We buy by joint tender for the public pools of several hundred towns. We need a corded vacuum head that an attendant pushes over the pool floor on a pole, while it lifts dirt into a mesh bag on top. The contract is for 3,000 heads a year. We want a mid-priced product: price counts, but so does repair with ordinary hand tools.

It must move at least 1,000 L/min, with leaves and gravel up to 20 mm. Supply is our carts' 12 V battery, through a 30 A fuse and a switch that trips on a jam; rated power is 276 W. The cord must reach 12.2 m and float.

The head is to be 533 mm wide overall, to suit our sweeping lanes. Standing level without its bag, it must fit a 350 mm high rack. Without the cord it may weigh 6 kg.

Our bags slip over a round outlet of 203 mm bore and 209 mm outside, and need 20 mm of it. Our poles are 32 mm outside and 29 mm inside, with cross holes for 8 mm spring buttons 50 mm from the end. The pole must work from 15 degrees above the floor to upright, and swing to either side.

The head works in chlorinated water down to 4 m, sealed to IP68, for up to two hours at a time. Floors are tile, paint or vinyl liner, with slopes up to 10 degrees; nothing may scratch them. The structure must bear 156 N of thrust from whatever moves the water, and a push of 250 N along the pole.

Attendants must be able to clear wound-up hair at the poolside without tools. After a repair, our workshops must be able to check the seals before the head goes back in the water.

## Design

**1. What the battery allows**

276 W at 12 V is 23 A. Two 4 mm² cores over 12.2 m have 0.0175 × 24.4 / 4 = 0.11 ohm, so the cord alone drops 2.5 V. The drive must therefore move much water at little pressure. The load cases are 156 N of thrust, 250 N along the pole, and a jammed rotor until the cart's switch trips.

**2. A propeller in a round throat**

A centrifugal pump makes pressure that an open mesh bag doesn't need, and sends leaves and gravel round a bend through its vanes. A propeller passes them straight up. I choose three blades, 188 mm across with 65 mm pitch, in the 203 mm throat that the bag asks for. At 1,200 rpm the ring outside the 65 mm hub sweeps 0.0244 m² × 0.065 m × 20/s, or 1,900 L/min. That leaves nearly half for slip and a filling bag.

**3. The motor below the propeller**

The motor is 205 mm long. Above the propeller it would stand in the bag. The shell narrows to its throat about 130 mm above the mouth, so with a 35 mm hub and the 25 mm floor gap the head would reach 395 mm, over the rack's 350 mm. Below the propeller the motor fits inside the shell and leaves 61 mm of waterway in front and behind, and 41 mm at the sides.

**4. Direct drive**

A faster motor with a reducer would be lighter, but adds gears and oil to a sealed pod. I wind a brushed 12 V motor for 0.053 N m an ampere instead. At 1,200 rpm it generates 6.7 V; the other 5.3 V across 0.235 ohm of cord and armature gives 23 A and 1.2 N m. With the bag nearly blocked I expect 1.3 N m, or 24.5 A.

- The field is two ferrite arcs in a steel tube with a 5 mm wall, 0.5 mm from the armature. A jam draws 12 / 0.235 = 51 A, so I specify the high-coercivity grade Y30H-2.
- Each 8 x 16 mm brush carries 23 / 1.28 = 18 A/cm².
- Thrust goes down through the shaft's shoulder into a 6000 ball bearing in the nose. A 6901 and a wave washer guide the upper end.
- A 2.5 mm pin drives the hub. In double shear on the 8.5 mm shaft, at 360 MPa, it breaks at 4.9 × 360 × 8.5 = 15 N m. A stalled motor gives only 2.7 N m, so the pin guards against blows, not jams.
- A winged hand nut in the hub's cup lets the propeller off without tools.

**5. Keeping 4 m of water out**

Two greased lip seals stand back to back, one against the water and one against test pressure inside. A V-ring keeps sand off them. O-rings close both tube joints and both bolt heads. A valve on the hollow cable stem lets a workshop pressurise the pod and look for bubbles.

**6. One moulding for both shell halves**

Vacuum forming has cheap tools, but can't form nut pockets, roller ears and ports on a 3 mm wall. Injection moulding in ABS can. Front and rear are the same part turned half round, so one mould makes 6,000 a year. The price is a spare port and a spare fin slot, closed by a plug and a filler.

The motor hangs at two places: a 4 mm fin clamped between the seam flanges by a throat screw, and the stem, whose collar lies in the port's groove. Each takes about 78 N of the thrust. Stainless strips over the wing tips carry the wheel axles, and a steel sleeve takes each axle nut's force past the ABS.

**7. Rocking on two wheels**

Four corner wheels would bridge a change of slope. Two 76.2 mm wheels at the ends carry the head, with its mouth 25.4 mm above a level floor. Four 38 mm rollers, 72.5 mm before and behind, stop the rocking at asin(19.1 / 72.5) = 15 degrees each way. Leaning back, the front lip opens to about 40 mm. Wheels and rollers are solid urethane, kind to liners, and run wet on bronze and on stainless sleeves.

Hair winds round both, and screws would need tools. So spring clips hold the rollers' pins, and the wheels on axles that stay bolted. A ledge on the outer ear stops each pin's hexagon head, as a turning pin would wear its holes in the ABS. A wheel's clip reaches 14 mm from the axle's middle and must slide 9 mm to leave its hole, so the recess round it is 50 mm wide.

**8. A pole that turns and folds**

A ball joint would twist freely but wear in grit. I use a stainless yoke that swivels in a glass-filled nylon block, between acetal washers under two disc springs. A 28 mm stub pivots across it and takes the pole on two spring buttons. The pivot stands 173 mm behind the throat's axis, so that an upright pole clears the bead: by 40 mm with the head level and by about 8 mm with it leaning back.

**9. A cord that floats**

A metre of 15 mm cord displaces 177 g. Copper weighs 72 g, insulation 11 g and foam 78 g, about 161 g in all. A lined clamp on the yoke block takes the pull. From there a thinner 10 mm lead loops to the gland.

**How the pieces are made**

- Shell, plug, block, propeller, hand nut and pivot bushes: injection moulded, with draft. Side holes in the shell are drilled in a jig.
- Motor head and nose: die-cast A380. Each one's register and bearing seat are cut in one set-up, so they run true.
- Motor tube: turned steel, with magnet bore and both spigots in one chucking; zinc plated and powder coated.
- Shaft, stem, axles, roller pins, sleeves, wheel bushes and yoke pin: turned from bar.
- Wheels and rollers: turned from urethane rod, as such thick sections would mould with voids.
- Strips, fork, disc, brush plate, braid bars, filler and thrust washers: laser cut; the bars are then tapped, strips and fork are bent, and fork, disc and yoke pin are TIG welded. Brush holders are stamped, the label is die cut, brush springs are coiled and the pole stub is sawn from tube.
- Bought: magnets, lamination stack, commutator, brushes, bearings, seals, gland, valve, buttons, clamp, spring clips, terminals and screws.

**Assembly and service**

1. Press core and commutator on the shaft, wind, skim, balance and add the bearings.
2. Fit seals, stem, gland and lead to the motor head. Plug the cores onto the brush gear in the open, then slide armature and brushes in, screw the brush plate down and fit the valve.
3. Close with tube, nose and two through-bolts; pressure-test.
4. Fit rollers to both halves and the pole mount to the rear one. Lay in motor, plug and filler; close with four throat screws.
5. Add strips, axles and wheels, clamp the cord, then fit pin, propeller and hand nut.

For repair, the four throat screws and the wing fastenings open the shell.

**Check against the brief**

The cut-out, the move of the rear rollers and the other changes called for below aren't in the model that follows, and hold up its release.

- Width 533 mm: met, over the wheels. Height: met, 305 mm level and about 325 mm when it leans back on its rollers.
- Mass: met by estimate, 5.0 kg (shell 0.9, motor housing 1.7, rotor 1.2, the rest 1.2).
- Flow: to be tested; 1,900 L/min swept. Gravel of 20 mm enters at the front with the head level or leaning back, but not leaning forward, when the front lip is only 11 mm up. That is missed until the lip and its lower rib are raised, or the forward lean is cut. Its passage through the blades is to be tested.
- Supply: 276 W at the working point and 24.5 A with a nearly full bag, under the fuse; to be tested. The full bag's 294 W is over the rated 276 W: the buyer must allow it, or the pitch must come down.
- Cord: length met, 12.2 m. Floating is to be tested on a soaked length: the 16 g a metre in hand are gone if the foam weighs 0.6 g/cm³ instead of 0.5, so the order must limit its density.
- Thrust of 156 N: to be tested. I estimate the ABS shell's lasting limit at about 210 N.
- Push of 250 N: to be tested. The acetal washers are the weak link, at an estimated 290 N.
- Bag: met, 203 and 209 mm, with 24 mm of collar above the bead.
- Pole: fit met, a 28 mm stub in the 29 mm bore with 8 mm buttons 50 mm from the pole's end. It reaches every angle asked for, but work at the steep and the flat ones is missed under a hard push, and otherwise to be tested. With the head leaning back, a push steeper than about 40 degrees passes behind the rear rollers and tends to rear it up. That is the price of a pivot clear of the bead. An upright pole then still stands only about 11 mm from the bag's collar, so a full bag will lean on it. The rear rollers must move out behind the pivot on arms, which lengthens the head; the rocking has to be worked out anew. With the head leaning forward, a push flatter than about 44 degrees passes ahead of the front rollers and tends to tip it over them, so the pivot must come down and those rollers go further forward: neither alone is enough for a pole at 15 degrees.
- Slopes: rocking covers 10 degrees with the rear rollers where they are. Behind the pivot at the same height they would stop it at about 6 degrees leaning back. With 15 leaning forward that leaves 21 between the stops, so both wheels still reach the floor in a 10 degree hollow. Front rollers further forward lower that sum, which must stay above 10. The roller hoods clear a flat floor by only 3 mm when leaning, so breaks of slope are to be tested.
- Liners: urethane alone touches a flat floor; marking is to be tested.
- IP68 at 4 m: to be tested. The seals run on unhardened 316, which grit can score. Such seals want at least 45 HRC, and 55 where grit gets in, so the shaft needs a hard sleeve or coating there.
- Two hours' duty: to be tested. The armature loses about 70 W and has no thermal cut-out. Its temperature has to be worked out, and a thermal switch added to the relay's circuit.
- Chlorinated water: to be tested. Coated aluminium and steel sit beside stainless with no anode, so damaged coating will corrode. The pod must get a replaceable anode.
- Hair cleared without tools: met. The hand nut frees the propeller, and the spring clips free wheels and rollers. The bag is the propeller's only guard, so the supply must be off first. The head needs a cut-out that lets the motor neither start nor run out of the water, and after a stop holds it off until the supply is switched off and on. That is missed: how it senses the water, its circuit and room for its relay in the pod have to be worked out.
- Hand-tool repair: met. The brush braids end under screws, as hand tools couldn't change welded ones. The bearings are pressed, so a spare armature comes with its bearings on, and workshops get the fitting cone that spreads the brushes over it.
- Seal check: met for the static joints and the inner lip seal; to be tested for the outer lip. Pressure from inside doesn't prove that lip, which faces the water. So the workshop also draws 0.4 bar of vacuum through the valve, equal to 4 m of water; a trial must show that the inner lip doesn't hide a leak.
- Price: not costed; it must be, for 3,000 a year, before release.

design.py (build123d, millimetres) builds the pieces and their assembly, and ends with product, the parts list, where each made piece names the folder of its shop programs. Its other words: bodies: what moves as one, the first standing still; joins: how the copies of a body hold; joints: a tree, each at 0 in the pose drawn; stops: copies that meet at the end of a range; rolls: how it runs on the floor; cables: drawn only; order: each copy with the way it comes from, and how far; show: about six seconds of the product at work; along: threaded on before the wire is fixed; in_place: wound, tied or threaded where it sits; yearly: how many are made in a year; spec: the ratings, loads, sizes and flows of such a product; drives: what moves each axis. Part 1 of 3:

FILE: design.py
"""Corded 12 V pool vacuum head, 533 mm wide: a sealed motor and propeller in a two-piece shell on wheels."""

import functools
import math

from build123d import *

# The head's own frame has z = 0 at the mouth, the throat on z and the label toward -y; POSE leans it back onto its rear rollers.

# Shell
WIDTH, THROAT_D, FLOOR_CLEARANCE = 533, 203, 25.4
WALL, DRAFT = 3, 0.7
THROAT_R, HEIGHT = THROAT_D / 2 + WALL, 280
MOUTH_X, MOUTH_Y, MOUTH_CORNER, TIP_LEAN = 228, 56, 35, 1.5
FLARE, SHOULDER_Z, TIP_Z, TIP_ROUND = 21, 34, 43, 13.5
KNEE_Z, KNEE_RISE = 87, 42
SLOPE = math.degrees(math.atan2(KNEE_Z - TIP_Z, MOUTH_X - THROAT_R))
SHOULDER_BLEND, KNEE_BLEND = 0.08, 0.31  # shares of the slope between shoulder and knee
FLAT_X, FLAT_LEAN, FLAT_Z, FLAT_RUN_OUT, FLAT_BLEND = 84, 1.8, 146, 42, 8
BEAD_R, BEAD_Z, BEAD_ROUND = 116.5, 246, 9.5
LEDGE_R, LEDGE_Z, LEDGE_SLOPE = 110, 234.5, 5
FLANGE_X, FLANGE_T, FLANGE_PAD_T, FIN_LAND = 103.5, 3.5, 7, 5
NUT_AF, NUT_POCKET_DEPTH = 8, 3  # ISO 7040 M5
ROOT_BLEND = 4
RIB_T, THROAT_RIB_Z = 2.6, (159, 212)
THROAT_SCREW_X, THROAT_SCREW_Z = 93, (148, 225)
PORT_Z, PORT_OD, PORT_D = 173, 34, 25.2
PORT_GROOVE_D, PORT_GROOVE_X, PORT_GROOVE_W = 28.4, 94, 6.2
PAD_W, PAD_H, PAD_Z, PAD_Y, PAD_CORNER = 93, 68, 98, 111, 6
PAD_HOLES, FLOOD_HOLE, NUT_TRAP = (72, 46), 8, (12, 4.5)
LAP_RAISE, LAP_WIDE, LAP_NARROW, LAP_TOP, LAP_NARROW_TOP = 2, 22, 12, 114, 104
TONGUE_W, TONGUE_SET_IN, LAP_PLAY = 15, 0.1, 0.05
HOOD_W, HOOD_Y, HOOD_Z, HOOD_TOP, HOOD_LEAN = 34, 87.5, 32, 70, 26
EAR_PAD_R, EAR_PAD_T, EAR_LEDGE = 8.5, 1.5, 2.2
MOUTH_RIB_T, MOUTH_RIBS = 2, ((5, 66, (162, 56.5)), (20.5, 72, (140, 61.5)))  # height, front edge, where it runs out
LABEL_W, LABEL_H, LABEL_T, LABEL_CORNER = 87, 62, 0.3, 4
M5_CLEAR, M8_CLEAR, ROLLER_HOLE = 5.5, 8.5, 5.2

# Running gear
WHEEL_D, WHEEL_W, WHEEL_ROUND, RECESS_D, RECESS_DEPTH = 76.2, 32, 3, 50, 11  # the recess leaves room to draw the spring clip sideways
AXLE_Z = WHEEL_D / 2 - FLOOR_CLEARANCE
ROLLER_D, ROLLER_W, ROLLER_ROUND, ROLLER_BORE, ROLLER_HUB = 38, 25, 4, 10.3, (16, 27.2)
ROLLER_SLEEVE = (5.3, 10, HOOD_W - 2 * WALL - 0.1)  # bore, outside, length
ROLLER_X, ROLLER_Y = 74, 72.5
STRIP_W, STRIP_T, STRIP_Y, STRIP_FOOT, STRIP_RUN, STRIP_SCREW_RUN, STRIP_CORNER = 25, 1.5, 5.5, 2, 52, 41, 2
BUSH_BORE, BUSH_OD, BUSH_FLANGE, WHEEL_BORE = 10.2, 14.4, (20, 1.2), 14
AXLE_D, AXLE_THREAD, AXLE_FLATS, AXLE_STEP, END_PLAY = 10, (8, 21), (8, 5), 0.4, 0.4  # flats: across and long; the wheel washer stands a step proud of the shank
CLIP_PIN_D, CLIP_WIRE, CLIP_HOLE, CLIP_END, CLIP_TIP, CLIP_EYE = 5, 1.2, 1.5, 2.2, 6.5, 12  # CLIP_END is from the hole to the pin's end
ROLLER_PIN = (9, 2.5, 40)  # across flats and height of the head, and the length under it
M8_WASHER, M10_WASHER, M5_WASHER = (8.4, 16, 1.6), (10.5, 18, 1.6), (5.3, 10, 1)
STRIP_X = MOUTH_X + LAP_RAISE
SHOULDER_X, INSIDE_TIP = STRIP_X + STRIP_T + M8_WASHER[2], MOUTH_X - WALL - 0.2
AXLE_SLEEVE, SLEEVE_HOLE, SLEEVE_EDGE = (8.2, 11.9, STRIP_X - INSIDE_TIP), 12, 0.3
WHEEL_X = WIDTH / 2 - WHEEL_W
BUSH_L = WHEEL_W - RECESS_DEPTH + END_PLAY
AXLE_SHANK = WHEEL_X + BUSH_L + END_PLAY + M10_WASHER[2] - AXLE_STEP - SHOULDER_X

# Motor: a brushed permanent-magnet pod, drawn at its height in the head
MOTOR_D, MOTOR_TOP, TUBE_Z, TUBE_BORE = 80, 230, (73, 150), 70
RING_D, RING_H = 81.5, 8
REGISTER_D, REGISTER_L, REGISTER_PLAY = 76, 8, 0.05
O_GROOVE_D, O_GROOVE_W, O_GROOVE_FROM, O_CORD = 73.7, 2.15, 2, 1.5
CAST_WALL, CAST_DRAFT, CORE_DRAFT, DECK_Z = 3.5, 2.5, 1.2, 223.5
BOLT_R, BOLT_L, BOLT_ANGLE, BOLT_HOLE, BOLT_POCKET = 31, 170, 25, 5.2, (8.4, 1.2)
BOLT_SEAT_W, BOLT_SEAT_Z, BOLT_PAD_Z, BOLT_FLANGE = 14, 223, 214, (11.8, 1)  # DIN 6921 head
BOLT_BOSS_D, BOLT_TAP_DRILL, BOLT_THREAD_L, BOLT_HOLE_L, BOLT_LEAD_IN = 9, 4.2, 11.5, 14, 6.4
POLE_ANGLE = BOLT_ANGLE + 90  # the axis of the magnets and the brushes
DOWEL, DOWEL_R, DOWEL_BOSS_D, DOWEL_STAND, NOTCH = (3, 8), 35.7, 6, 3.2, (3.1, 2.5)
DOWEL_ANGLES = (POLE_ANGLE + 60, POLE_ANGLE - 60)  # in the nose and in the head; a tube that is put in upside down keeps its poles
DOWEL_HOLE, DOWEL_FACES = (DOWEL[0], DOWEL[1] - DOWEL_STAND), (TUBE_Z[0] - REGISTER_L - 1, TUBE_Z[1] + REGISTER_L + 1)
LOWER_BEARING, UPPER_BEARING = (10, 26, 8), (12, 24, 6)  # 6000, 6901
LOWER_BALLS, UPPER_BALLS = (15.1, 4.8, 21.2), (15.8, 3.2, 20.2)  # inner ring's outside, ball, shield
LOWER_BEARING_Z, UPPER_BEARING_Z, BEARING_WALL, BEARING_RELIEF_D = 42, 202, 3, 21
NOSE_BOSS_Z, HEAD_BOSS_Z, BOLT_BOSS_Z = 51, 201, 63
SEAL_D, SEAL_W, SEAL_FLOOR_Z, SEAL_BOSS_Z, SHAFT_HOLE = 19, 7, 224, 226, 12
V_RING = (9.6, 16, 4.5)  # bore, outside and fitted width of a VA-10; it is stretched onto the shaft
WAVE_WASHER = (20, 23.6, 0.25, 1.4)  # bore, outside, sheet, working height
SPRUNG = 0.2  # how far the wave washer, the button spring and the spring clips are drawn into what they press on
FIN_T, FIN = 4, ((36, 162), (100, 217), (100, 232), (36, 222))
STEM_BOSS_X, STEM_BOSS_D, STEM_TAP_DRILL, STEM_RELIEF = 60, (31, 29), 18.5, (20.4, 2)  # the relief clears the stem thread's run-out
POST_D, POST_R, POST_TURN, POST_THREAD, POST_HOLE = 6.5, 31, 45, (3, 7.5), (2.5, 9.5)
MAGNET_BORE, MAGNET_L, MAGNET_ARC, MAGNET_STOP_D = 56, 60, 130, 69
CORE_D, CORE_L, SLOTS, SLOT_ROOT_R, TOOTH_W, TOOTH_TIP, SLOT_MOUTH = 55, 52, 12, 14, 4.5, 2, 2.2
CORE_Z, ARMATURE_PRESS, BEARING_PRESS = sum(TUBE_Z) / 2, 0.01, 0.01  # bearing seats m5
COMMUTATOR_D, COMMUTATOR_Z, RISER = 24, (175, 200), (28, 4)
SHAFT_D, CORE_SEAT_D, COMMUTATOR_SEAT_D, SHAFT_TAIL_D = 16, 13, 14, 12.5
LAND_D, LAND_TOP, PROP_SEAT_D, LEAD_IN_ANGLE = 10, 231, 8.5, 20  # the seals' land and its lead-in to ISO 6194
SHAFT_TOP, SHAFT_THREAD = 264, (8, 16)
PIN_D, PIN_L, PIN_Z, PIN_HOLE = 2.5, 26, 235.5, 2.6  # shears at about 15 N m, before hub or shaft give
PLATE_D, PLATE_BORE, PLATE_T, PLATE_Z, PLATE_NOTCH, PLATE_KEY, PLATE_HOLE = 69, 26, 2, 198, 7, 8.4, 3.2
PLATE_LEAD_NOTCH = 9  # takes both cores side by side
BRUSH, BRUSH_NECK = (8, 16, 14), 3  # round, along and off the commutator; 18 A/cm2 at 23 A
HOLDER_T, HOLDER_X, HOLDER_BACK, HOLDER_FOOT, HOLDER_PLAY = 0.8, (13, 31), 33, 13.5, 0.2
RIVET_D, RIVET_HOLE, RIVET_AT = 2.5, 2.6, (21.5, 9)
TAG_W, TAG_Y, TAG_H, RECEPTACLE_Z = 6.3, 16.5, 10.5, (2.6, 17.5)  # a 6.3 x 0.8 tab to IEC 61210
PIGTAIL_D, PIGTAIL_X, PIGTAIL_SLOT, PIGTAIL_END = 2.2, 23, (3, 25), (28, -12)  # the slot's width and end
BRAID_TERMINAL = (5.8, 3, 0.5)  # eye, tongue and sheet
BRAID_BAR = (6, 3)  # width and thickness
BRUSH_SPRING = (0.5, 7.4, 8, 26)  # wire, outside, active coils, free length: 31 kPa on a new brush, 23 after 5 mm of wear
SPRING_ROOM = HOLDER_BACK - COMMUTATOR_D / 2 - BRUSH[2]
STEM_D, STEM_BORE, STEM_THREAD, STEM_END = 25, 11, (20, 1.5, 24), 105  # the lead's sheath slides in the bore
STEM_COLLAR, STEM_FLANGE_T, STEM_FLATS, GLAND_THREAD_L, GLAND_HOLE_L = (28, 6), 3, (22, 14), 12, 15  # flats: across and long
VALVE_X, VALVE_THREAD, VALVE_AF = 72, (6, 1, 7), 11
BONDED_SEAL, VALVE_SEAL = (20.7, 28, 1.5), (6.7, 11, 1)
STEM_X = STEM_BOSS_X + BONDED_SEAL[2]
GLAND_AF, GLAND_H, GLAND_NOSE, GLAND_SPIGOT, GLAND_WASHER_T = 25, 19, 5, 8, 1
GLAND_BARREL_D, GLAND_BARREL_Z, GLAND_BORE, GROMMET_D, GROMMET_Z = 21, 12, 13, 17, 5
LEAD_END = STEM_END - GLAND_THREAD_L  # where the lead's sheath ends, inside the stem

# Propeller
PROP_D, PROP_PITCH, BLADES, PROP_TURN = 188, 65, 3, 20
HUB_D, HUB_Z, HUB_WALL, CUP_D, CUP_FLOOR_Z, HUB_BOSS_D, HUB_BORE = 65, (232, 267), 3, 43, 252, 16, PROP_SEAT_D + 0.2
TRAILING_Z, BLADE_EDGE = 262, 1.4
BLADE = ((0, 104, 1.6), (10, 102, 3.2), (20, 94, 4.1), (30, 83, 4.5), (40, 71, 4.5), (50, 61, 4.3), (60, 52, 3.9), (70, 45, 3.3), (80, 39, 2.5), (90, 34, 1.6))  # angle, reach, root thickness
PIN_BAR, PIN_GROOVE_W, VENT_D, VENT_R = (35, 11), PIN_D + 0.2, 5, 16.5
NUT_BOSS_D, NUT_WING, NUT_INSERT, NUT_LIP, NUT_HOLE = 20, (40, 3.5, 14), (13, 6.8), 1.5, 10
NUT_BOSS_H = NUT_INSERT[1] + 2 * NUT_LIP

# Pole mount: a yoke that swivels in a block on the rear pad
BLOCK_T, BLOCK_WALL, NOSE_W, NOSE_TAPER, NOSE_WALL, BLOCK_BOSS_D = 13, 3.5, 56, 7, 4.4, 10
SWIVEL_AT, SWIVEL_ANGLE, NOSE_FACE, SWIVEL_BORE = (37, 15), 35, 46, 12.2  # from the pad's middle; degrees above the pad's normal
THRUST_WASHER, BACKING_WASHER, SWIVEL_WASHER = (12.3, 36, 3), (13, 37, 3), (9, 28, 3)
DISC_SPRING = (12.2, 25, 0.7, 1.3)  # DIN 2093 C 25: bore, outside, sheet, working height (1.6 free), for 400 N
DISC_D, DISC_T, SWIVEL_D, SPIGOT_D, SPIGOT_HOLE, SWIVEL_THREAD = 42, 2.5, 12, 8, 8.2, (8, 15)
FORK_T, FORK_W, PIVOT_H, PIVOT_HOLE = 2.5, 28, 25, 6.4
STUB_D, STUB_WALL, STUB_L, STUB_FOOT, STUB_ANGLE = 28, 1.5, 110, 10, 45  # fits a pool pole of 32 mm outside and 29 mm bore
PIVOT_RANGE = (-114.5 - STUB_ANGLE, 89.7 - STUB_ANGLE)  # down onto the disc, up against the throat
SADDLE_D, SADDLE_T, SADDLE_LEAD_IN, SADDLE_BORE, SADDLE_HOLE, SADDLE_PRESS = 18, 1.6, 0.6, 6.2, 10, 0.08
BUTTON_D, BUTTON_HOLE, BUTTON_Z, BUTTON_STAND = 8, 8.3, 70, 6
FORK_GAP = STUB_D + 2 * SADDLE_T
FORK_Z = THRUST_WASHER[2] + DISC_T
JOURNAL_L = 2 * THRUST_WASHER[2] + NOSE_WALL + BACKING_WASHER[2] + 2 * DISC_SPRING[3]  # the nut is tight on its end, and the disc springs set the friction

# Cord
CORD_D, LEAD_D, CORE_WIRE_D, LEAD_BEND, LEAD_DROOP = 15, 10, 3.6, 31, 30
CORE_BOWS = ((18, (21, 9, 158), 18), (22, (21, -21, 155), 20))  # each core's way round the armature: straight run, bow, rise to its tab
CLAMP_D, CLAMP_REACH, CLAMP_BAND, CLAMP_LINER, CLAMP_TURN = 13, 14, (12, 0.8), 1.5, 22  # 2 mm tight on the cord's foam jacket
GUARD_D, GUARD_WIRE, GUARD_TURNS = 15, 1.3, 22
COIL_AT, COIL_R, COIL_TURNS, COIL_HEAP = (-330, 232), (197, 172), 5, 3  # 12.2 m in two heaped coils, one inside the other

BASE = (Align.CENTER, Align.CENTER, Align.MIN)
HANG = (Align.CENTER, Align.CENTER, Align.MAX)


def tan(degrees):
    return math.tan(math.radians(degrees))


def across(outline, x0, x1):
    """A bar along x through an outline of (y, z) corners."""
    return Solid.extrude(Face(Wire.make_polygon([(x0, y, z) for y, z in outline])), (x1 - x0, 0, 0))


def upright(outline, z0, z1):
    """A post along z through an outline of (x, y) corners."""
    return Solid.extrude(Face(Wire.make_polygon([(x, y, z0) for x, y in outline])), (0, 0, z1 - z0))


def turned(outline):
    """A round body about z through an outline of (radius, z) corners; a third number rounds that corner."""
    face = Face(Wire.make_polygon([(r, 0, z) for r, z, *_ in outline]))
    for r, z, rounding in (corner for corner in outline if len(corner) == 3):
        face = face.fillet_2d(rounding, face.vertices().sort_by_distance((r, 0, z))[:1])
    return Solid.revolve(face, 360, Axis.Z)


# ---------------------------------------------------------------- shell
def blend_min(a, b, width):
    """The lesser of a and b, with the corner between them rounded over width."""
    return min(a, b) - max(width - abs(a - b), 0) ** 3 / (6 * width**2)


def wall_line(mouth, share):
    """Points up the wall from one place on the mouth: skirt, shoulder, slope, knee, throat and its flat."""
    side = -mouth.Y / MOUTH_Y
    flare = FLARE * math.cos(math.pi / 2 * mouth.X / MOUTH_X) * side
    shoulder = mouth + (0, -flare, TIP_Z - (TIP_Z - SHOULDER_Z) * (0.15 * side + 0.85 * side**3))
    knee = Vector(THROAT_R, 0, KNEE_Z).rotate(Axis.Z, 4 * math.sin(math.tau * share) - 90 * share)
    skirt, slope, up = shoulder - mouth, knee - shoulder, Vector(0, 0, 2 * KNEE_RISE)
    guides = [mouth - skirt / 2, mouth, mouth + skirt * 0.55, shoulder, shoulder + slope * 2 * SHOULDER_BLEND, knee - slope * 2 * KNEE_BLEND, knee, knee + up]
    points = [mouth - skirt * share for share in (1.25, 1, 0.75, 0.5)]
    for a, b, c, steps in zip(guides, guides[1:], guides[2:], (2, 2, 4, 4, 5, 8)):
        points += [a * (1 - t) ** 2 / 2 + b * (0.5 + t - t * t) + c * t * t / 2 for t in (k / steps for k in range(steps))]
    points += [knee + (0, 0, KNEE_RISE + rise) for rise in (0, 7, 14, 21, 29, 39, 52, 67, 83, 99, 115)]
    reach = lambda p: FLAT_X + p.Y * tan(FLAT_LEAN) - blend_min(p.Z - FLAT_Z, 0, FLAT_BLEND) * tan(FLAT_RUN_OUT)
    return [Vector(blend_min(p.X, reach(p), FLAT_BLEND), p.Y, p.Z) if p.Z > KNEE_Z else p for p in points]


def trunk(depth, stations=30):
    """Wings and throat as one loft, depth under the outer skin; it runs a little past the seam and the mouth."""
    with BuildLine() as mouth:
        FilletPolyline((MOUTH_X, 0), (MOUTH_X - MOUTH_Y * tan(TIP_LEAN), -MOUTH_Y), (0, -MOUTH_Y), radius=MOUTH_CORNER)
    lines = [wall_line(mouth.wire() @ (k / stations), k / stations) for k in range(stations + 1)]
    lines.insert(0, [a * 2 - b for a, b in zip(lines[0], lines[1])])
    lines += [[Vector(-p.X, p.Y, p.Z) for p in line] for line in lines[-2::-1]]
    heading = lambda row, k: (row[min(k + 1, len(row) - 1)] - row[max(k - 1, 0)]).normalized()
    sections = []
    for level, ring in enumerate(zip(*lines)):
        ring = [p + heading(ring, k).cross(heading(lines[k], level)).normalized() * depth for k, p in enumerate(ring)]
        if level in (0, len(lines[0]) - 1):
            ring = [Vector(p.X, p.Y, ring[0].Z) for p in ring]
        sections.append(Wire([Edge.make_spline(ring, parameters=list(range(len(ring)))), Edge.make_line(ring[-1], ring[0])]))
    return Solid.make_loft(sections)


def drafted(low, high, at, front, back):
    """Corners (y, across) of a band from low to high at y = -at, which narrows toward the front by the draft."""
    lean = lambda y: (-y - at) * tan(DRAFT)
    return [(back, low + lean(back)), (-front, low + lean(-front)), (-front, high - lean(-front)), (back, high - lean(back))]


def slab_z(low, high, at=0, front=130, back=0):
    return across(drafted(low, high, at, front, back), -WIDTH, WIDTH)


def slab_x(low, high, at=0, front=130, back=0):
    return upright([(x, y) for y, x in drafted(low, high, at, front, back)], -HEIGHT, 2 * HEIGHT)


def crown(depth):
    """Ledge, bead and bag collar, depth under the outer skin."""
    r, z, run = LEDGE_R - depth, LEDGE_Z + depth, 40
    with BuildPart() as part:
        with BuildSketch(Plane.YZ) as section:
            Polygon((0, z - run * tan(LEDGE_SLOPE)), (r - run, z - run * tan(LEDGE_SLOPE)), (r - 1, z), (r, z + 1), (r, BEAD_Z),
                    (THROAT_R - depth, BEAD_Z), (THROAT_R - depth, HEIGHT + 5), (0, HEIGHT + 5), align=None)
            with Locations((BEAD_R - BEAD_ROUND, BEAD_Z)):
                Circle(BEAD_ROUND - depth)
            fillet(section.vertices().filter_by_position(Axis.Y, BEAD_Z + 1, HEIGHT), 2 + depth)
        revolve(axis=Axis.Z)
    return part.part


def pad(depth):
    """The raised pad, which takes the yoke block on one half and the label on the other."""
    with BuildPart() as part:
        with BuildSketch(Plane.XZ.offset(PAD_Y - depth)):
            with Locations((0, PAD_Z)):
                RectangleRounded(PAD_W - 2 * depth, PAD_H - 2 * depth, PAD_CORNER - depth)
        extrude(amount=-40, taper=-DRAFT)
        fillet(part.faces().sort_by(Axis.Y)[0].edges(), 1 if depth else 2)
    return part.part


def hood(depth):
    """The right roller's hood with its two ears; at a depth, the roller's pocket and window."""
    top_y = HOOD_Y - (HOOD_TOP - HOOD_Z) * tan(HOOD_LEAN)
    step = depth / math.cos(math.radians(HOOD_LEAN))
    with BuildPart() as part:
        with BuildSketch(Plane.YZ) as side:
            Polygon((-HOOD_Y, -1), (-35, -1), (-35, HOOD_TOP + 2), (-top_y, HOOD_TOP), (-HOOD_Y, HOOD_Z + 2), align=None)
            fillet(side.vertices().sort_by_distance((-HOOD_Y, -1))[0], 5)
            if depth:
                Polygon((-HOOD_Y - 5, -5), (-30, -5), (-30, HOOD_TOP - depth), (step - top_y - 2 * depth * tan(HOOD_LEAN), HOOD_TOP - 2 * depth),
                        (step - HOOD_Y, HOOD_Z + 0.2), (-HOOD_Y - 5, HOOD_Z), align=None, mode=Mode.INTERSECT)
        extrude(amount=MOUTH_X)
        add(slab_x(ROLLER_X - HOOD_W / 2 + depth, ROLLER_X + HOOD_W / 2 - depth, ROLLER_Y), mode=Mode.INTERSECT)
    return part.part


def ear_pads():
    """The right hood's pads for the roller pin's head and clip, with the ledge that keeps the head from turning."""
    low, face = AXLE_Z + ROLLER_PIN[0] / 2 + 0.05, ROLLER_X + HOOD_W / 2
    with BuildPart() as part:
        with BuildSketch(Plane.YZ):
            with Locations((-ROLLER_Y, AXLE_Z)):
                Circle(EAR_PAD_R)
            Polygon(*drafted(AXLE_Z - EAR_PAD_R + 0.2, AXLE_Z + EAR_PAD_R - 0.2, ROLLER_Y, ROLLER_Y, -50), align=None)
        extrude(amount=MOUTH_X)
        add(slab_x(ROLLER_X - HOOD_W / 2 - EAR_PAD_T, ROLLER_X + HOOD_W / 2 + EAR_PAD_T, ROLLER_Y), mode=Mode.INTERSECT)
        add(slab_z(low, MOUTH_RIBS[1][0], ROLLER_Y, ROLLER_Y + 4, -50) & slab_x(face - 1, face + EAR_PAD_T + EAR_LEDGE, ROLLER_Y))
    return part.part


def mouth_rib(z, edge, end):
    half = [(ROLLER_X, -edge), (ROLLER_X + HOOD_W / 2, 1 - edge), (end[0], -end[1]), (end[0], -50)]
    return upright(half + [(-x, y) for x, y in half[::-1]], 0, HOOD_Z) & slab_z(z - MOUTH_RIB_T / 2, z + MOUTH_RIB_T / 2, edge)


def fin_slab(margin, half):
    """The fin's outline on the right flange, grown by margin, half thick to each side of the seam."""
    with BuildPart() as part:
        with BuildSketch(Plane.XZ):
            Polygon(*FIN, align=None)
            offset(amount=margin, kind=Kind.INTERSECTION)
            Rectangle(2 * FLANGE_X, 2 * HEIGHT, mode=Mode.INTERSECT)
        extrude(amount=half, both=True)
    return part.part


def nut_pocket(floor, way, flats, depth):
    """A hexagon that opens from its floor along y."""
    with BuildPart() as part:
        with BuildSketch(Plane(floor, x_dir=(0, 0, 1), z_dir=(0, way, 0))):
            RegularPolygon(flats / 2, 6, major_radius=False)
        extrude(amount=depth, taper=-DRAFT)
    return part.part


def block_screws():
    return [(x * PAD_HOLES[0] / 2, z * PAD_HOLES[1] / 2) for z in (1, -1) for x in (1, -1)]


def nut_traps():
    """Bosses behind the pad, into which the yoke block's nuts are pressed."""
    (d, high), floors = NUT_TRAP, [Vector(x, WALL - PAD_Y, PAD_Z + z) for x, z in block_screws()]
    return [Solid.make_cone(d / 2, d / 2 - high * tan(DRAFT), high, Plane(floor, z_dir=(0, 1, 0))) - nut_pocket(floor, 1, NUT_AF - 0.08, high + 1) for floor in floors]


def joint_flanges():
    """Both seam flanges with their screw pads, port bosses and lands over the fin slots, and the ribs across the flats."""
    low, high = THROAT_RIB_Z
    r, root = PORT_OD / 2, FLAT_X - 1.2
    boss = turned([(0, root), (r + ROOT_BLEND + 1, root - 1), (r + ROOT_BLEND + 1, root), (r, root, ROOT_BLEND), (r, FLANGE_X + 0.5, 3), (0, FLANGE_X + 0.5)])
    with BuildPart() as part:
        with BuildSketch(Plane.YZ):
            for z0, z1, thick in ((LAP_TOP, BEAD_Z, FLANGE_T), (THROAT_SCREW_Z[0] - 14, low, FLANGE_PAD_T), (high, BEAD_Z, FLANGE_PAD_T)):
                with Locations((0, z0)):
                    Rectangle(2 * thick, z1 - z0, align=(Align.CENTER, Align.MIN))
        extrude(amount=FLANGE_X, both=True)
        add([*both_wings(boss.moved(Location((0, 0, PORT_Z), (0, 90, 0)))), *both_wings(fin_slab(FIN_LAND, FLANGE_T + FIN_T / 2))])
        for z in THROAT_RIB_Z:
            add(slab_z(z - RIB_T / 2, z + RIB_T / 2, 20, 70, 2) & Solid.make_cylinder(FLANGE_X - 0.5, HEIGHT))
        add(slab_x(-FLANGE_X - 1, FLANGE_X + 1), mode=Mode.INTERSECT)
    return part.part


def ridge(lift, y):
    """The seam's course over the right wing, lift above the skin: up the tip, round it, along the slope, into the throat."""
    run = Vector(MOUTH_X - THROAT_R, 0, TIP_Z - KNEE_Z)
    down, mitre = run.normalized(), tan((90 - SLOPE) / 2)
    tip, knee = Vector(MOUTH_X + lift, y, TIP_Z + lift * mitre), Vector(THROAT_R + lift, y, KNEE_Z + lift * mitre)
    leg = (TIP_ROUND + lift) * mitre
    start, neck = knee + run * KNEE_BLEND - down * lift * mitre, knee + (0, 0, KNEE_RISE - lift * mitre)
    return [Edge.make_line((tip.X, y, -5), tip - (0, 0, leg)), Edge.make_tangent_arc(tip - (0, 0, leg), (0, 0, 1), tip - down * leg),
            Edge.make_line(tip - down * leg, start), Edge.make_bezier(start, knee, neck)]


def on_slope(run, lift, y=STRIP_Y):
    """A place on the right wing's slope, run up from the tip's round; its z points out of the wing."""
    line = ridge(lift, y)[2]
    return Location(Plane(line @ 0 + (line % 0) * run, x_dir=(0, 1, 0), z_dir=(line % 0).cross(Vector(0, -1, 0))))


def strap(outer, inner, y1, top, corner):
    """A band over the right wing from the seam to y1; outer and inner are its lifts at those two edges."""
    outlines = []
    for high, low, y in zip(outer, inner, (0, y1)):
        a, b = ridge(high, y), ridge(low, y)
        outlines.append(Wire([*a, Edge.make_line(a[-1] @ 1, b[-1] @ 1), *b[::-1], Edge.make_line(b[0] @ 0, a[0] @ 0)]))
    with BuildPart() as part:
        add(Solid.make_loft(outlines, ruled=True))
        with BuildSketch(Plane.YZ) as side:
            edge = y1 - math.copysign(0.1, y1)
            Polygon((-y1, -2), (edge, -2), (edge, top - abs(y1) * tan(2)), (-y1, top + abs(y1) * tan(2)), align=None)
            fillet(side.vertices().sort_by_distance((edge, top))[0], corner)
        extrude(amount=WIDTH, both=True, mode=Mode.INTERSECT)
    return part.part


def tapering(lift, width, way=-1):
    return lift, lift + way * width * tan(DRAFT)


def both_wings(solid):
    return [solid, solid.mirror(Plane.YZ)]


@functools.cache
def shell_outside():
    """The solid outside of a shell half, as the mould's cavity forms it."""
    buried = (0.4 - WALL, 0.4 - WALL)
    with BuildPart() as part:
        add([trunk(0), pad(0), *both_wings(hood(0))])
        skin = part.faces().filter_by(GeomType.BSPLINE).sort_by(SortBy.AREA)[-1]
        fillet(skin.inner_wires().edges(), ROOT_BLEND)
        add([crown(0), joint_flanges()])
        add([*both_wings(ear_pads()), *(mouth_rib(*rib) for rib in MOUTH_RIBS)])
        add(strap(tapering(LAP_RAISE, LAP_WIDE), buried, -LAP_WIDE, LAP_TOP, 6).mirror(Plane.YZ))
        add(strap(tapering(LAP_RAISE, LAP_NARROW), buried, -LAP_NARROW, LAP_NARROW_TOP, 6))
        add(slab_z(0, HEIGHT), mode=Mode.INTERSECT)
        add([nut_pocket((-THROAT_SCREW_X, NUT_POCKET_DEPTH - FLANGE_PAD_T, z), -1, NUT_AF + 0.1, NUT_POCKET_DEPTH + 1) for z in THROAT_SCREW_Z], mode=Mode.SUBTRACT)
    return part.part


@functools.cache
def shell_inside():
    """What the mould's core forms: waterway, roller pockets, ports, fin slots and the pocket under the left lap."""
    reach = LAP_WIDE - WALL
    with BuildPart() as part:
        add(trunk(WALL))
        add([crown(WALL), pad(WALL) - nut_traps(), *both_wings(hood(WALL)), *both_wings(fin_slab(0.4, FIN_T / 2))])
        add(strap(tapering(0, reach), (-8, -8), -reach, LAP_TOP - WALL, 3).mirror(Plane.YZ))
        with Locations((0, 0, PORT_Z)):
            Cylinder(PORT_D / 2, 2 * FLANGE_X + 1, rotation=(0, 90, 0))
            with GridLocations(2 * PORT_GROOVE_X, 0, 2, 1):
                Cylinder(PORT_GROOVE_D / 2, PORT_GROOVE_W, rotation=(0, 90, 0))
    return part.part


@functools.cache
def tongue():
    """The right wing's tongue, which lies under the other half's lap."""
    with BuildPart() as part:
        add(strap(tapering(-LAP_PLAY, TONGUE_W), tapering(TONGUE_SET_IN - WALL, TONGUE_W, 1), TONGUE_W, LAP_NARROW_TOP, 3))
        add(slab_z(0, HEIGHT).mirror(Plane.XZ), mode=Mode.INTERSECT)
    return part.part


def shell_cored_holes():
    """Screw holes along the pull, which pins of the core form."""
    throat = [(x, y - FLANGE_PAD_T, z) for x, y in ((-THROAT_SCREW_X, NUT_POCKET_DEPTH), (THROAT_SCREW_X, 0)) for z in THROAT_SCREW_Z]
    corners = [(x, -PAD_Y, PAD_Z + z) for x, z in block_screws()]
    return [Solid.make_cylinder(M5_CLEAR / 2, FLANGE_PAD_T + 1, Plane(mouth, z_dir=(0, 1, 0))) for mouth in throat + corners]


def shell_drilled_holes():
    """Mouth, direction, diameter and depth of each hole that is drilled after moulding."""
    holes = [(Vector(0, -PAD_Y, PAD_Z), Vector(0, 1, 0), FLOOD_HOLE, WALL + 1)]  # takes the sprue away and floods the yoke block
    for side in (-1, 1):
        screw = Plane(on_slope(STRIP_SCREW_RUN, LAP_RAISE))
        holes += [(Vector(side * (ROLLER_X + HOOD_W / 2 + 2), -ROLLER_Y, AXLE_Z), Vector(-side, 0, 0), ROLLER_HOLE, HOOD_W + 4),
                  (Vector(side * STRIP_X, 0, AXLE_Z), Vector(-side, 0, 0), SLEEVE_HOLE, 3 * WALL),
                  (screw.origin.rotate(Axis.Z, 90 - 90 * side), -screw.z_dir.rotate(Axis.Z, 90 - 90 * side), M5_CLEAR, 2 * WALL)]
    return holes


def make_shell_half():
    """Front and rear are the same moulding, turned half round."""
    with BuildPart() as part:
        add(shell_outside())
        add(shell_inside(), mode=Mode.SUBTRACT)
        add(tongue())
        add(shell_cored_holes(), mode=Mode.SUBTRACT)
        add([Solid.make_cylinder(d / 2, depth + 1, Plane(mouth - way, z_dir=way)) for mouth, way, d, depth in shell_drilled_holes()], mode=Mode.SUBTRACT)
    return part.part


def port_plug_outline():
    """A cup whose flange lies in the port's groove; z runs outward from the groove's inner wall."""
    top, r, flange = FLANGE_X + 0.5 - PORT_GROOVE_X + STEM_COLLAR[1] / 2, STEM_D / 2, STEM_COLLAR[1]
    return [(0, top), (r - 0.1, top), (r, flange), (STEM_COLLAR[0] / 2 - 0.1, flange), (STEM_COLLAR[0] / 2, 0), (r - 1.6, 0), (r - 2, top - 2.5, 1), (0, top - 2.5)]


def make_port_plug():
    # the bump on the fin's side is closed by a plug, not by a moulded wall, so that both shell halves stay one piece
    with BuildPart() as part:
        add(turned(port_plug_outline()))
    return part.part


def make_slot_filler():
    """Lies in the fin slot on the stem's side, so that the throat screw there comes up solid."""
    with BuildPart() as part:
        with BuildSketch():
            Polygon(*FIN, align=None)
            split(bisect_by=Plane.YZ.offset(FLAT_X - WALL))
            with Locations((THROAT_SCREW_X, THROAT_SCREW_Z[1])):
                Circle(M5_CLEAR / 2, mode=Mode.SUBTRACT)
        extrude(amount=FIN_T)
    return part.part


def make_label():
    with BuildPart() as part:
        with BuildSketch():
            RectangleRounded(LABEL_W, LABEL_H, LABEL_CORNER)
        extrude(amount=LABEL_T)
    return part.part


# ---------------------------------------------------------------- running gear
def make_wing_strip():
    """Drawn where it lies on the right wing."""
    inner, outer = ridge(LAP_RAISE, 0), ridge(LAP_RAISE + STRIP_T, 0)
    ends = [line @ 0 + (line % 0) * STRIP_RUN for line in (inner[2], outer[2])]
    with BuildPart() as part:
        outline = Wire([Edge.make_line((STRIP_X, 0, STRIP_FOOT), inner[1] @ 0), inner[1], Edge.make_line(inner[1] @ 1, ends[0]), Edge.make_line(*ends),
                        Edge.make_line(ends[1], outer[1] @ 1), outer[1], Edge.make_line(outer[1] @ 0, (STRIP_X + STRIP_T, 0, STRIP_FOOT)),
                        Edge.make_line((STRIP_X + STRIP_T, 0, STRIP_FOOT), (STRIP_X, 0, STRIP_FOOT))])
        extrude(Face(outline).moved(Pos(0, STRIP_Y, 0)), amount=STRIP_W / 2, both=True)
        fillet([edge for edge in part.edges() if abs(edge.length - STRIP_T) < 0.01], STRIP_CORNER)
        with Locations(Location((STRIP_X, 0, AXLE_Z), (0, 90, 0))):
            Cylinder(M8_CLEAR / 2, 4 * STRIP_T, mode=Mode.SUBTRACT)
        with Locations(on_slope(STRIP_SCREW_RUN, LAP_RAISE)):
            Cylinder(M5_CLEAR / 2, 4 * STRIP_T, mode=Mode.SUBTRACT)
    return part.part


def make_wheel():
    with BuildPart() as part:
        Cylinder(WHEEL_D / 2, WHEEL_W, align=BASE)
        fillet(part.edges().filter_by(GeomType.CIRCLE), WHEEL_ROUND)
        with Locations((0, 0, WHEEL_W)):
            CounterBoreHole(WHEEL_BORE / 2, RECESS_D / 2, RECESS_DEPTH)
        chamfer([edge for edge in part.edges().filter_by(GeomType.CIRCLE) if edge.radius < RECESS_D / 2 + 1 and edge.center().Z % WHEEL_W < 0.01], 0.5)
    return part.part


def make_wheel_bush():
    flange_d, flange_t = BUSH_FLANGE
    with BuildPart() as part:
        Cylinder(BUSH_OD / 2, BUSH_L, align=BASE)  # 3% tight in the urethane
        chamfer(part.edges().sort_by(Axis.Z)[-1], 0.5)
        Cylinder(flange_d / 2, flange_t, align=HANG)
        Hole(BUSH_BORE / 2)
    return part.part


def make_axle():
    """A shouldered stud; z = 0 is the shoulder. Its flats take a spanner, and the wheel's spring clip goes through its tip."""
    (thread_d, thread_l), (flats, flat_l) = AXLE_THREAD, AXLE_FLATS
    clip_z = AXLE_SHANK + AXLE_STEP + CLIP_WIRE / 2
    with BuildPart() as part:
        Cylinder(thread_d / 2, thread_l, align=HANG)
        chamfer(part.edges().sort_by(Axis.Z)[0], 0.8)
        Cylinder(AXLE_D / 2, AXLE_SHANK, align=BASE)
        with Locations((0, 0, AXLE_SHANK)):
            with PolarLocations(flats / 2, 2):
                Box(AXLE_D, AXLE_D, flat_l, align=(Align.MIN, Align.CENTER, Align.MAX), mode=Mode.SUBTRACT)
        Cylinder(CLIP_PIN_D / 2, clip_z + CLIP_END, align=BASE)
        chamfer(part.edges().sort_by(Axis.Z)[-1], 0.5)
        with Locations((0, 0, clip_z)):
            Cylinder(CLIP_HOLE / 2, AXLE_D, rotation=(90, 0, 0), mode=Mode.SUBTRACT)
    return part.part


def make_roller():
    with BuildPart() as part:
        Cylinder(ROLLER_D / 2, ROLLER_W)
        fillet(part.edges().filter_by(GeomType.CIRCLE), ROLLER_ROUND)
        Cylinder(ROLLER_HUB[0] / 2, ROLLER_HUB[1])
        Hole(ROLLER_BORE / 2)
    return part.part


def sleeve(bore, outside, length):
    with BuildPart() as part:
        Cylinder(outside / 2, length, align=BASE)
        chamfer(part.edges().filter_by(GeomType.CIRCLE), SLEEVE_EDGE)
        Hole(bore / 2)
    return part.part


def make_roller_sleeve():
    """The roller's smooth axle; the roller pin holds it between the ears."""
    return sleeve(*ROLLER_SLEEVE)


def make_roller_pin():
    """z = 0 is under the head; the spring clip goes through the far end."""
    flats, head_h, length = ROLLER_PIN
    with BuildPart() as part:
        add(hexagon(flats, head_h).moved(Rot(0, 0, 30)))  # a flat lies under the ear's ledge
        Cylinder(CLIP_PIN_D / 2, length, align=HANG)
        chamfer(part.edges().sort_by(Axis.Z)[0], 0.5)
        with Locations((0, 0, CLIP_END - length)):
            Cylinder(CLIP_HOLE / 2, 2 * CLIP_PIN_D, rotation=(90, 0, 0), mode=Mode.SUBTRACT)
    return part.part


def make_spring_clip():
    """One leg goes through the pin's hole along y, the other snaps round the pin, whose axis is z; the eye is at +y."""
    span = CLIP_PIN_D / 2 + CLIP_WIRE / 2 - SPRUNG
    with BuildPart() as part:
        with BuildLine() as path:
            Line((0, -CLIP_TIP), (0, CLIP_EYE))
            CenterArc((span / 2, CLIP_EYE), span / 2, 180, -180)
            Line((span, CLIP_EYE), (span, 0))
            Bezier((span, 0), (span, -2), (span - 1.3, -3), (span + 0.3, -5))
        with BuildSketch(Plane((0, -CLIP_TIP, 0), z_dir=(0, 1, 0))):
            Circle(CLIP_WIRE / 2)
        sweep(path=path.line)
    return part.part


def make_axle_sleeve():
    """Carries the axle nut's force through the shell's wall, from the washer to the wing strip."""
    return sleeve(*AXLE_SLEEVE)


# ---------------------------------------------------------------- motor
def bolt_places(z=0):
    return [Vector(BOLT_R, 0, z).rotate(Axis.Z, BOLT_ANGLE + turn) for turn in (0, 180)]


def post_places(z=0):
    return [Vector(POST_R, 0, z).rotate(Axis.Z, POLE_ANGLE + POST_TURN + turn) for turn in (0, 180)]


def dowel_places():
    """The mouths of the dowel holes in the nose and in the head."""
    return [Vector(DOWEL_R, 0, z).rotate(Axis.Z, angle) for z, angle in zip(DOWEL_FACES, DOWEL_ANGLES)]


def wall_bosses(places, d, depth, draft):
    """Bosses that are tied to the housing's wall and widen over depth (up if positive) from their faces at places."""
    with BuildPart() as part:
        for place in places:
            outward = Vector(place.X, place.Y).normalized()
            with BuildSketch(Plane(place + outward * d / 2, x_dir=outward, z_dir=(0, 0, depth))):
                SlotCenterToCenter(d, d)
            extrude(amount=abs(depth), taper=-draft)
    return part.part


def cone(at, d, depth, draft):
    """A boss or pin that narrows over depth (up if positive) from the diameter d at its root."""
    return Solid.make_cone(d / 2, d / 2 - abs(depth) * tan(draft), abs(depth), Plane(at, z_dir=(0, 0, depth)))


@functools.cache
def motor_head_outside():
    """The upper housing with its fin and stem boss, solid."""
    r, z = MOTOR_D / 2, TUBE_Z[1]
    with BuildPart() as part:
        with BuildSketch(Plane.YZ) as section:
            Polygon((0, z), (RING_D / 2, z), (RING_D / 2, z + RING_H), (r, z + RING_H + 1), (r, MOTOR_TOP), (0, MOTOR_TOP), align=None)
            chamfer(section.vertices().sort_by_distance((r, MOTOR_TOP))[0], 1.5)
        revolve(axis=Axis.Z)
        with BuildSketch(Plane.XZ) as fin:
            Polygon(*[(-x, z) for x, z in FIN[::-1]], align=None)
            fillet(fin.vertices().group_by(Axis.X)[0], 2)
            with Locations((-THROAT_SCREW_X, THROAT_SCREW_Z[1])):
                Circle(M5_CLEAR / 2, mode=Mode.SUBTRACT)
        extrude(amount=FIN_T / 2, both=True)
        add(Solid.make_cone(STEM_BOSS_D[0] / 2, STEM_BOSS_D[1] / 2, STEM_BOSS_X - 30, Plane((30, 0, PORT_Z), z_dir=(1, 0, 0))))
    return part.part


@functools.cache
def motor_head_room(stock=0):
    """The upper housing's inside with its bearing boss, brush-plate posts, bolt pads and dowel rib; stock is left on the seats."""
    z, deck, r, bore = TUBE_Z[1], DECK_Z - CAST_WALL, REGISTER_D / 2, UPPER_BEARING[1] / 2
    step, lip, seat, boss = UPPER_BEARING_Z + UPPER_BEARING[2] + WAVE_WASHER[3], SEAL_FLOOR_Z, z + REGISTER_L + 0.5, bore + BEARING_WALL
    wall = [(r - 0.7, seat), (r - 2, deck, 1.5), (boss + 0.6, deck, 1.5), (boss, HEAD_BOSS_Z)]
    if stock:
        mouth = [(0, z - stock), (r - stock + 0.1, z - stock)]
        seats = [(bore - stock + 0.2, HEAD_BOSS_Z), (bore - stock, step - stock), (SEAL_D / 2 - stock + 0.2, step - stock), (SEAL_D / 2 - stock - 0.1, lip - stock), (0, lip - stock)]
    else:
        mouth = [(0, z), (r + 0.6, z), (r, z + 0.6), (r, seat)]
        seats = [(bore + 0.4, HEAD_BOSS_Z), (bore, HEAD_BOSS_Z + 0.4), (bore, step), (SEAL_D / 2 + 0.3, step), (SEAL_D / 2, step + 0.3), (SEAL_D / 2, lip), (0, lip)]
    with BuildPart() as part:
        add(turned(mouth + wall + seats))
        for places, d in ((post_places(PLATE_Z + PLATE_T), POST_D), (bolt_places(BOLT_PAD_Z), BOLT_BOSS_D), (dowel_places()[1:], DOWEL_BOSS_D)):
            add(wall_bosses(places, d, DECK_Z - places[0].Z, CORE_DRAFT), mode=Mode.SUBTRACT)
    return part.part


@functools.cache
def motor_head_tray(stock=0):
    """The recess on top, round the seals' boss; stock is left on the boss, where the V-ring runs."""
    inner, outer, lean = SEAL_D / 2 + CAST_WALL, MOTOR_D / 2 - CAST_WALL, (MOTOR_TOP - DECK_Z) * tan(CAST_DRAFT)
    return turned([(0, SEAL_BOSS_Z + stock), (inner, SEAL_BOSS_Z + stock), (inner + lean, DECK_Z, 1.5), (outer - lean, DECK_Z, 0.5), (outer, MOTOR_TOP), (0, MOTOR_TOP)])


def make_motor_head():
    with BuildPart() as part:
        add(motor_head_outside())
        add([motor_head_room(), motor_head_tray()], mode=Mode.SUBTRACT)
        with Locations((0, 0, SEAL_BOSS_Z)):
            Hole(SHAFT_HOLE / 2, SEAL_W)
        # the through-bolts' seats run out through the rim, and drain the recess
        add(wall_bosses(bolt_places(BOLT_SEAT_Z), BOLT_SEAT_W, MOTOR_TOP - BOLT_SEAT_Z, 0), mode=Mode.SUBTRACT)
        with Locations(*bolt_places(BOLT_SEAT_Z)):
            CounterBoreHole(BOLT_HOLE / 2, BOLT_POCKET[0] / 2, BOLT_POCKET[1], BOLT_SEAT_Z - BOLT_PAD_Z)
        for places, (d, depth) in ((post_places(PLATE_Z + PLATE_T), POST_THREAD), (post_places(PLATE_Z + PLATE_T), POST_HOLE), (dowel_places()[1:], DOWEL_HOLE)):
            with Locations(*places):
                Cylinder(d / 2, depth, align=BASE, mode=Mode.SUBTRACT)
        with Locations(Location((STEM_BOSS_X, 0, PORT_Z), (0, 90, 0))):
            CounterBoreHole(STEM_THREAD[0] / 2, STEM_RELIEF[0] / 2, STEM_RELIEF[1], STEM_BOSS_X - 30)
    return part.part


@functools.cache
def motor_nose_outside():
    r, top = MOTOR_D / 2, TUBE_Z[0]
    low = top - RING_H
    with BuildPart() as part:
        with BuildSketch(Plane.XZ):
            with BuildLine():
                CenterArc((0, low), r, -90, 90)
                Polyline((r, low), (RING_D / 2 - 0.2, low + 0.5), (RING_D / 2, top), (0, top), (0, low - r))
            make_face()
        revolve(axis=Axis.Z)
    return part.part


@functools.cache
def motor_nose_room(stock=0):
    """The nose's inside with its bearing boss, two bolt bosses and dowel boss; stock is left on the seats."""
    top, r, boss, inside = TUBE_Z[0], REGISTER_D / 2, LOWER_BEARING[1] / 2 + BEARING_WALL, MOTOR_D / 2 - CAST_WALL
    low, seat = top - RING_H, top - REGISTER_L - 0.5
    bore, shoulder, relief, foot = LOWER_BEARING[1] / 2 - stock, LOWER_BEARING_Z + stock, BEARING_RELIEF_D / 2, low - inside
    mouth = [(r - stock + 0.2, top + stock), (0, top + stock)] if stock else [(r, seat), (r, top - 0.6), (r + 0.6, top), (0, top)]
    lead_in = [(bore + 0.3, NOSE_BOSS_Z)] if stock else [(bore + 0.4, NOSE_BOSS_Z), (bore, NOSE_BOSS_Z - 0.4)]
    with BuildPart() as part:
        with BuildSketch(Plane.XZ) as section:
            with BuildLine():
                dome = CenterArc((0, low), inside, -90, 87)
                Polyline(dome @ 1, (r - 0.7, seat), *mouth, (0, foot))
            make_face()
            Polygon((boss, NOSE_BOSS_Z), *lead_in, (bore, shoulder), (relief + stock * tan(CAST_DRAFT), shoulder), (relief - (LOWER_BEARING_Z - foot) * tan(CAST_DRAFT), foot),
                    (boss + (NOSE_BOSS_Z - foot) * tan(2), foot), align=None, mode=Mode.SUBTRACT)
            fillet(section.vertices().filter_by_position(Axis.Y, foot + 0.5, LOWER_BEARING_Z - 1), 1.5)
        revolve(axis=Axis.Z)
        for places, d in ((bolt_places(BOLT_BOSS_Z), BOLT_BOSS_D), (dowel_places()[:1], DOWEL_BOSS_D)):
            add(wall_bosses(places, d, -24, 2), mode=Mode.SUBTRACT)
    return part.part


def make_motor_nose():
    with BuildPart() as part:
        add(motor_nose_outside())
        add(motor_nose_room(), mode=Mode.SUBTRACT)
        with Locations(*bolt_places(BOLT_BOSS_Z)):
            CounterSinkHole(2.5, BOLT_LEAD_IN / 2, BOLT_THREAD_L, 90)
            Hole(BOLT_TAP_DRILL / 2, BOLT_HOLE_L)
        with Locations(dowel_places()[0]):
            Hole(DOWEL_HOLE[0] / 2, DOWEL_HOLE[1])
    return part.part


def make_motor_tube():
    """The magnets stand on a step in the bore; a notch in each end takes a dowel, which times the field to the brushes."""
    low, high = TUBE_Z
    with BuildPart() as part:
        with Locations((0, 0, CORE_Z)):
            Cylinder((REGISTER_D - REGISTER_PLAY) / 2, high - low + 2 * REGISTER_L)
            chamfer(part.edges().filter_by(GeomType.CIRCLE), 0.5)
            Cylinder(MOTOR_D / 2, high - low)
        with Locations((0, 0, high + REGISTER_L)):
            CounterBoreHole(MAGNET_STOP_D / 2, TUBE_BORE / 2, high + REGISTER_L - CORE_Z + MAGNET_L / 2)
        chamfer(part.edges().filter_by(GeomType.CIRCLE).group_by(Axis.Z)[-1].sort_by(SortBy.RADIUS)[0], 0.5)
        for z in (low - O_GROOVE_FROM - O_GROOVE_W, high + O_GROOVE_FROM):
            with BuildSketch(Plane.XY.offset(z)):
                Circle(MOTOR_D / 2)
                Circle(O_GROOVE_D / 2, mode=Mode.SUBTRACT)
            extrude(amount=O_GROOVE_W, mode=Mode.SUBTRACT)
        for z, angle in zip((low - REGISTER_L, high + REGISTER_L), DOWEL_ANGLES):
            with Locations(Rot(0, 0, angle) * Pos(DOWEL_R, 0, z)):
                Box(2 * REGISTER_L, NOTCH[0], 2 * NOTCH[1], mode=Mode.SUBTRACT)
    return part.part

def shaft_ends(stock=0):
    """Corners (diameter, z) from the nose end and from the propeller end to the collar; stock is left on what is ground."""
    lower, upper, land = LOWER_BEARING[0] + BEARING_PRESS + 2 * stock, UPPER_BEARING[0] + BEARING_PRESS + 2 * stock, LAND_D + 2 * stock
    (thread_d, thread_l), foot, crown_z = SHAFT_THREAD, LOWER_BEARING_Z + LOWER_BEARING[2], UPPER_BEARING_Z + UPPER_BEARING[2]
    ramp, core = lambda big, small: (big - small) / 2 / tan(LEAD_IN_ANGLE), (CORE_Z - CORE_L / 2, CORE_Z + CORE_L / 2)
    nose_end = [(LOWER_BEARING[0] - 1, LOWER_BEARING_Z), (lower, LOWER_BEARING_Z + 0.5 + stock), (lower, foot), (SHAFT_TAIL_D, foot),
                (SHAFT_TAIL_D, core[0] - ramp(CORE_SEAT_D, SHAFT_TAIL_D)), (CORE_SEAT_D, core[0]), (CORE_SEAT_D, core[1]), (SHAFT_D, core[1])]
    propeller_end = [(thread_d - 1.6, SHAFT_TOP), (thread_d, SHAFT_TOP - 0.8), (thread_d, SHAFT_TOP - thread_l), (PROP_SEAT_D, SHAFT_TOP - thread_l - 0.25),
                     (PROP_SEAT_D, LAND_TOP + ramp(LAND_D, PROP_SEAT_D)), (land, LAND_TOP - ramp(land, LAND_D)), (land, crown_z + 0.5),
                     (UPPER_BEARING[0] - 1, crown_z + 0.5), (upper, crown_z - stock), (upper, UPPER_BEARING_Z),
                     (COMMUTATOR_SEAT_D, UPPER_BEARING_Z), (COMMUTATOR_SEAT_D, COMMUTATOR_Z[0]), (SHAFT_D, COMMUTATOR_Z[0])]
    return nose_end, propeller_end


def make_shaft():
    """Core and commutator are pressed on knurls from opposite ends, up to the collar between them. Each step clears what passes over it."""
    nose_end, propeller_end = shaft_ends()
    with BuildPart() as part:
        add(turned([(0, LOWER_BEARING_Z), *((d / 2, z) for d, z in nose_end + propeller_end[::-1]), (0, SHAFT_TOP)]))
        with Locations((0, 0, PIN_Z)):
            Cylinder(PIN_HOLE / 2, SHAFT_D, rotation=(0, 90, 0), mode=Mode.SUBTRACT)
    return part.part


def make_magnet():
    with BuildPart() as part:
        with BuildSketch(Plane.XZ):
            with Locations((MAGNET_BORE / 2, 0)):
                Rectangle((TUBE_BORE - MAGNET_BORE) / 2 - 0.05, MAGNET_L, align=(Align.MIN, Align.CENTER))
        revolve(axis=Axis.Z, revolution_arc=MAGNET_ARC)
    return part.part


def slot_sections(liner):
    with BuildSketch() as slots:
        Circle(CORE_D / 2 - TOOTH_TIP - liner)
        Circle(SLOT_ROOT_R + liner, mode=Mode.SUBTRACT)
        with PolarLocations(CORE_D / 2, SLOTS):
            Rectangle(CORE_D, TOOTH_W + 2 * liner, mode=Mode.SUBTRACT)
    return slots.sketch


def make_armature_core():
    # a stack of 0.5 mm laminations, drawn as one
    slots = slot_sections(0)
    with BuildPart() as part:
        with BuildSketch():
            Circle(CORE_D / 2)
            add(slots, mode=Mode.SUBTRACT)
            with PolarLocations(CORE_D / 2, SLOTS, 180 / SLOTS):
                Rectangle(4 * TOOTH_TIP, SLOT_MOUTH, mode=Mode.SUBTRACT)
            Circle((CORE_SEAT_D - ARMATURE_PRESS) / 2, mode=Mode.SUBTRACT)
        extrude(amount=CORE_L / 2, both=True)
    return part.part


def make_armature_winding():
    # twelve coils of twelve turns of 1.2 mm enamelled wire in lined slots, drawn as one body
    r, end, riser = CORE_D / 2 - TOOTH_TIP, CORE_L / 2, COMMUTATOR_Z[0] - CORE_Z
    with BuildPart() as part:
        extrude(slot_sections(1.2), amount=end, both=True)
        with BuildSketch(Plane.XZ) as turns:
            Polygon((SLOT_ROOT_R, -end - 10), (r, -end - 10), (r, -end), (SLOT_ROOT_R, -end), align=None)
            Polygon((SLOT_ROOT_R, end), (r, end), (r, end + 10), (RISER[0] / 2, end + 16), (RISER[0] / 2, riser), (RISER[0] / 2 - 1.5, riser), (RISER[0] / 2 - 1.5, end + 10), align=None)
            fillet(turns.vertices().group_by(Axis.Y)[0], 4)
        revolve(axis=Axis.Z)
    return part.part


def make_commutator():
    # drawn at the size to which it is skimmed on the shaft
    length = COMMUTATOR_Z[1] - COMMUTATOR_Z[0]
    with BuildPart() as part:
        Cylinder(COMMUTATOR_D / 2, length, align=BASE)
        chamfer(part.edges().sort_by(Axis.Z)[-1], 0.5)
        Cylinder(RISER[0] / 2, RISER[1], align=BASE)
        with PolarLocations(COMMUTATOR_D / 2 + 1, SLOTS, 180 / SLOTS):
            Box(4, 0.6, length, align=BASE, mode=Mode.SUBTRACT)
        Hole((COMMUTATOR_SEAT_D - ARMATURE_PRESS) / 2)
        chamfer(part.faces().sort_by(Axis.Z)[0].inner_wires().edges(), 0.8)
    return part.part


def plate_holes():
    # each holder has a rivet on its tab's side and the braid's screw on the other
    rivets = [(sx * RIVET_AT[0], sy * RIVET_AT[1], RIVET_HOLE if sx == sy else PLATE_HOLE) for sx in (-1, 1) for sy in (-1, 1)]
    posts = [Vector(side * POST_R, 0).rotate(Axis.Z, -POST_TURN) for side in (-1, 1)]
    return rivets + [(post.X, post.Y, PLATE_HOLE) for post in posts] + [(0, 0, PLATE_BORE)]


def make_brush_plate():
    """z = 0 is the face that bears on the posts. Two notches clear the through-bolts; the third rides on the head's dowel rib.
    The cores lie in the fourth while the plate passes the stem's mouth."""
    with BuildPart() as part:
        with BuildSketch():
            Circle(PLATE_D / 2)
            for count, angle, width in ((2, 90, PLATE_NOTCH), (1, POLE_ANGLE, PLATE_LEAD_NOTCH)):
                with PolarLocations(BOLT_R + 5, count, angle):
                    SlotCenterToCenter(10, width, mode=Mode.SUBTRACT)
            with PolarLocations(DOWEL_R, 1, POLE_ANGLE - DOWEL_ANGLES[1]):
                Circle(PLATE_KEY / 2, mode=Mode.SUBTRACT)
            for x, y, d in plate_holes():
                with Locations((x, y)):
                    Circle(d / 2, mode=Mode.SUBTRACT)
        extrude(amount=PLATE_T)
    return part.part


def bent(points, plane, width):
    """A strip of the brush holder's sheet along the middle line through points, in that plane."""
    with BuildPart() as part:
        with BuildSketch(plane):
            with BuildLine():
                FilletPolyline(*points, radius=1.5 * HOLDER_T)
            trace(line_width=HOLDER_T)
        extrude(amount=width / 2, both=True)
    return part.part


def make_brush_holder():
    """A channel with two feet, a back for the spring, a slot in its roof for the pigtail, and a tab for the lead."""
    t, (x0, x1) = HOLDER_T / 2, HOLDER_X
    side, roof = (BRUSH[0] + HOLDER_PLAY) / 2 + t, BRUSH[1] + HOLDER_PLAY + t
    with BuildPart() as part:
        add(bent([(-HOLDER_FOOT, t), (-side, t), (-side, roof), (side, roof), (side, t), (HOLDER_FOOT, t)], Plane.YZ.offset((x0 + x1) / 2), x1 - x0))
        add(bent([(x1, roof), (HOLDER_BACK + t, roof), (HOLDER_BACK + t, 1)], Plane.XZ, TAG_W))
        add(bent([(HOLDER_FOOT, t), (TAG_Y, t), (TAG_Y, TAG_H)], Plane.YZ.offset(RIVET_AT[0]), TAG_W))
        for y, d in ((RIVET_AT[1], RIVET_HOLE), (-RIVET_AT[1], PLATE_HOLE)):
            with Locations((RIVET_AT[0], y)):
                Cylinder(d / 2, 4 * HOLDER_T, mode=Mode.SUBTRACT)
        with Locations((0, 0, roof)):
            Box(2 * PIGTAIL_SLOT[1], PIGTAIL_SLOT[0], 2 * HOLDER_T, mode=Mode.SUBTRACT)
    return part.part


def make_brush():
    """Copper-graphite, bedded to the commutator, with a neck for the spring; its pigtail is among the cables."""
    thick, wide, long = BRUSH
    back = COMMUTATOR_D / 2 + long
    with BuildPart() as part:
        with Locations((back, 0, 0)):
            Box(long + 2, thick, wide, align=(Align.MAX, Align.CENTER, Align.MIN))
            chamfer(part.edges().filter_by(Axis.X), 0.8)
        Cylinder(COMMUTATOR_D / 2, 4 * wide, mode=Mode.SUBTRACT)
        with Locations((back, 0, wide / 2)):
            Cylinder(BRUSH_SPRING[1] / 2 - BRUSH_SPRING[0] - 0.05, BRUSH_NECK, rotation=(0, 90, 0), align=BASE)
    return part.part


def make_receptacle():
    """A push-on receptacle for the holder's tab, with the barrel that is crimped on the core; z = 0 is its mouth."""
    length, grip = RECEPTACLE_Z[1] - RECEPTACLE_Z[0], TAG_H - RECEPTACLE_Z[0]
    with BuildPart() as part:
        with BuildSketch():
            SlotOverall(TAG_W + 1.3, 3)
        extrude(amount=grip + 1)
        Box(TAG_W, HOLDER_T - 0.05, grip, align=BASE, mode=Mode.SUBTRACT)
        with Locations((0, 0, length)):
            Cylinder(CORE_WIRE_D / 2 + 0.5, length - grip - 1, align=HANG)
            Hole(CORE_WIRE_D / 2, 3)
    return part.part
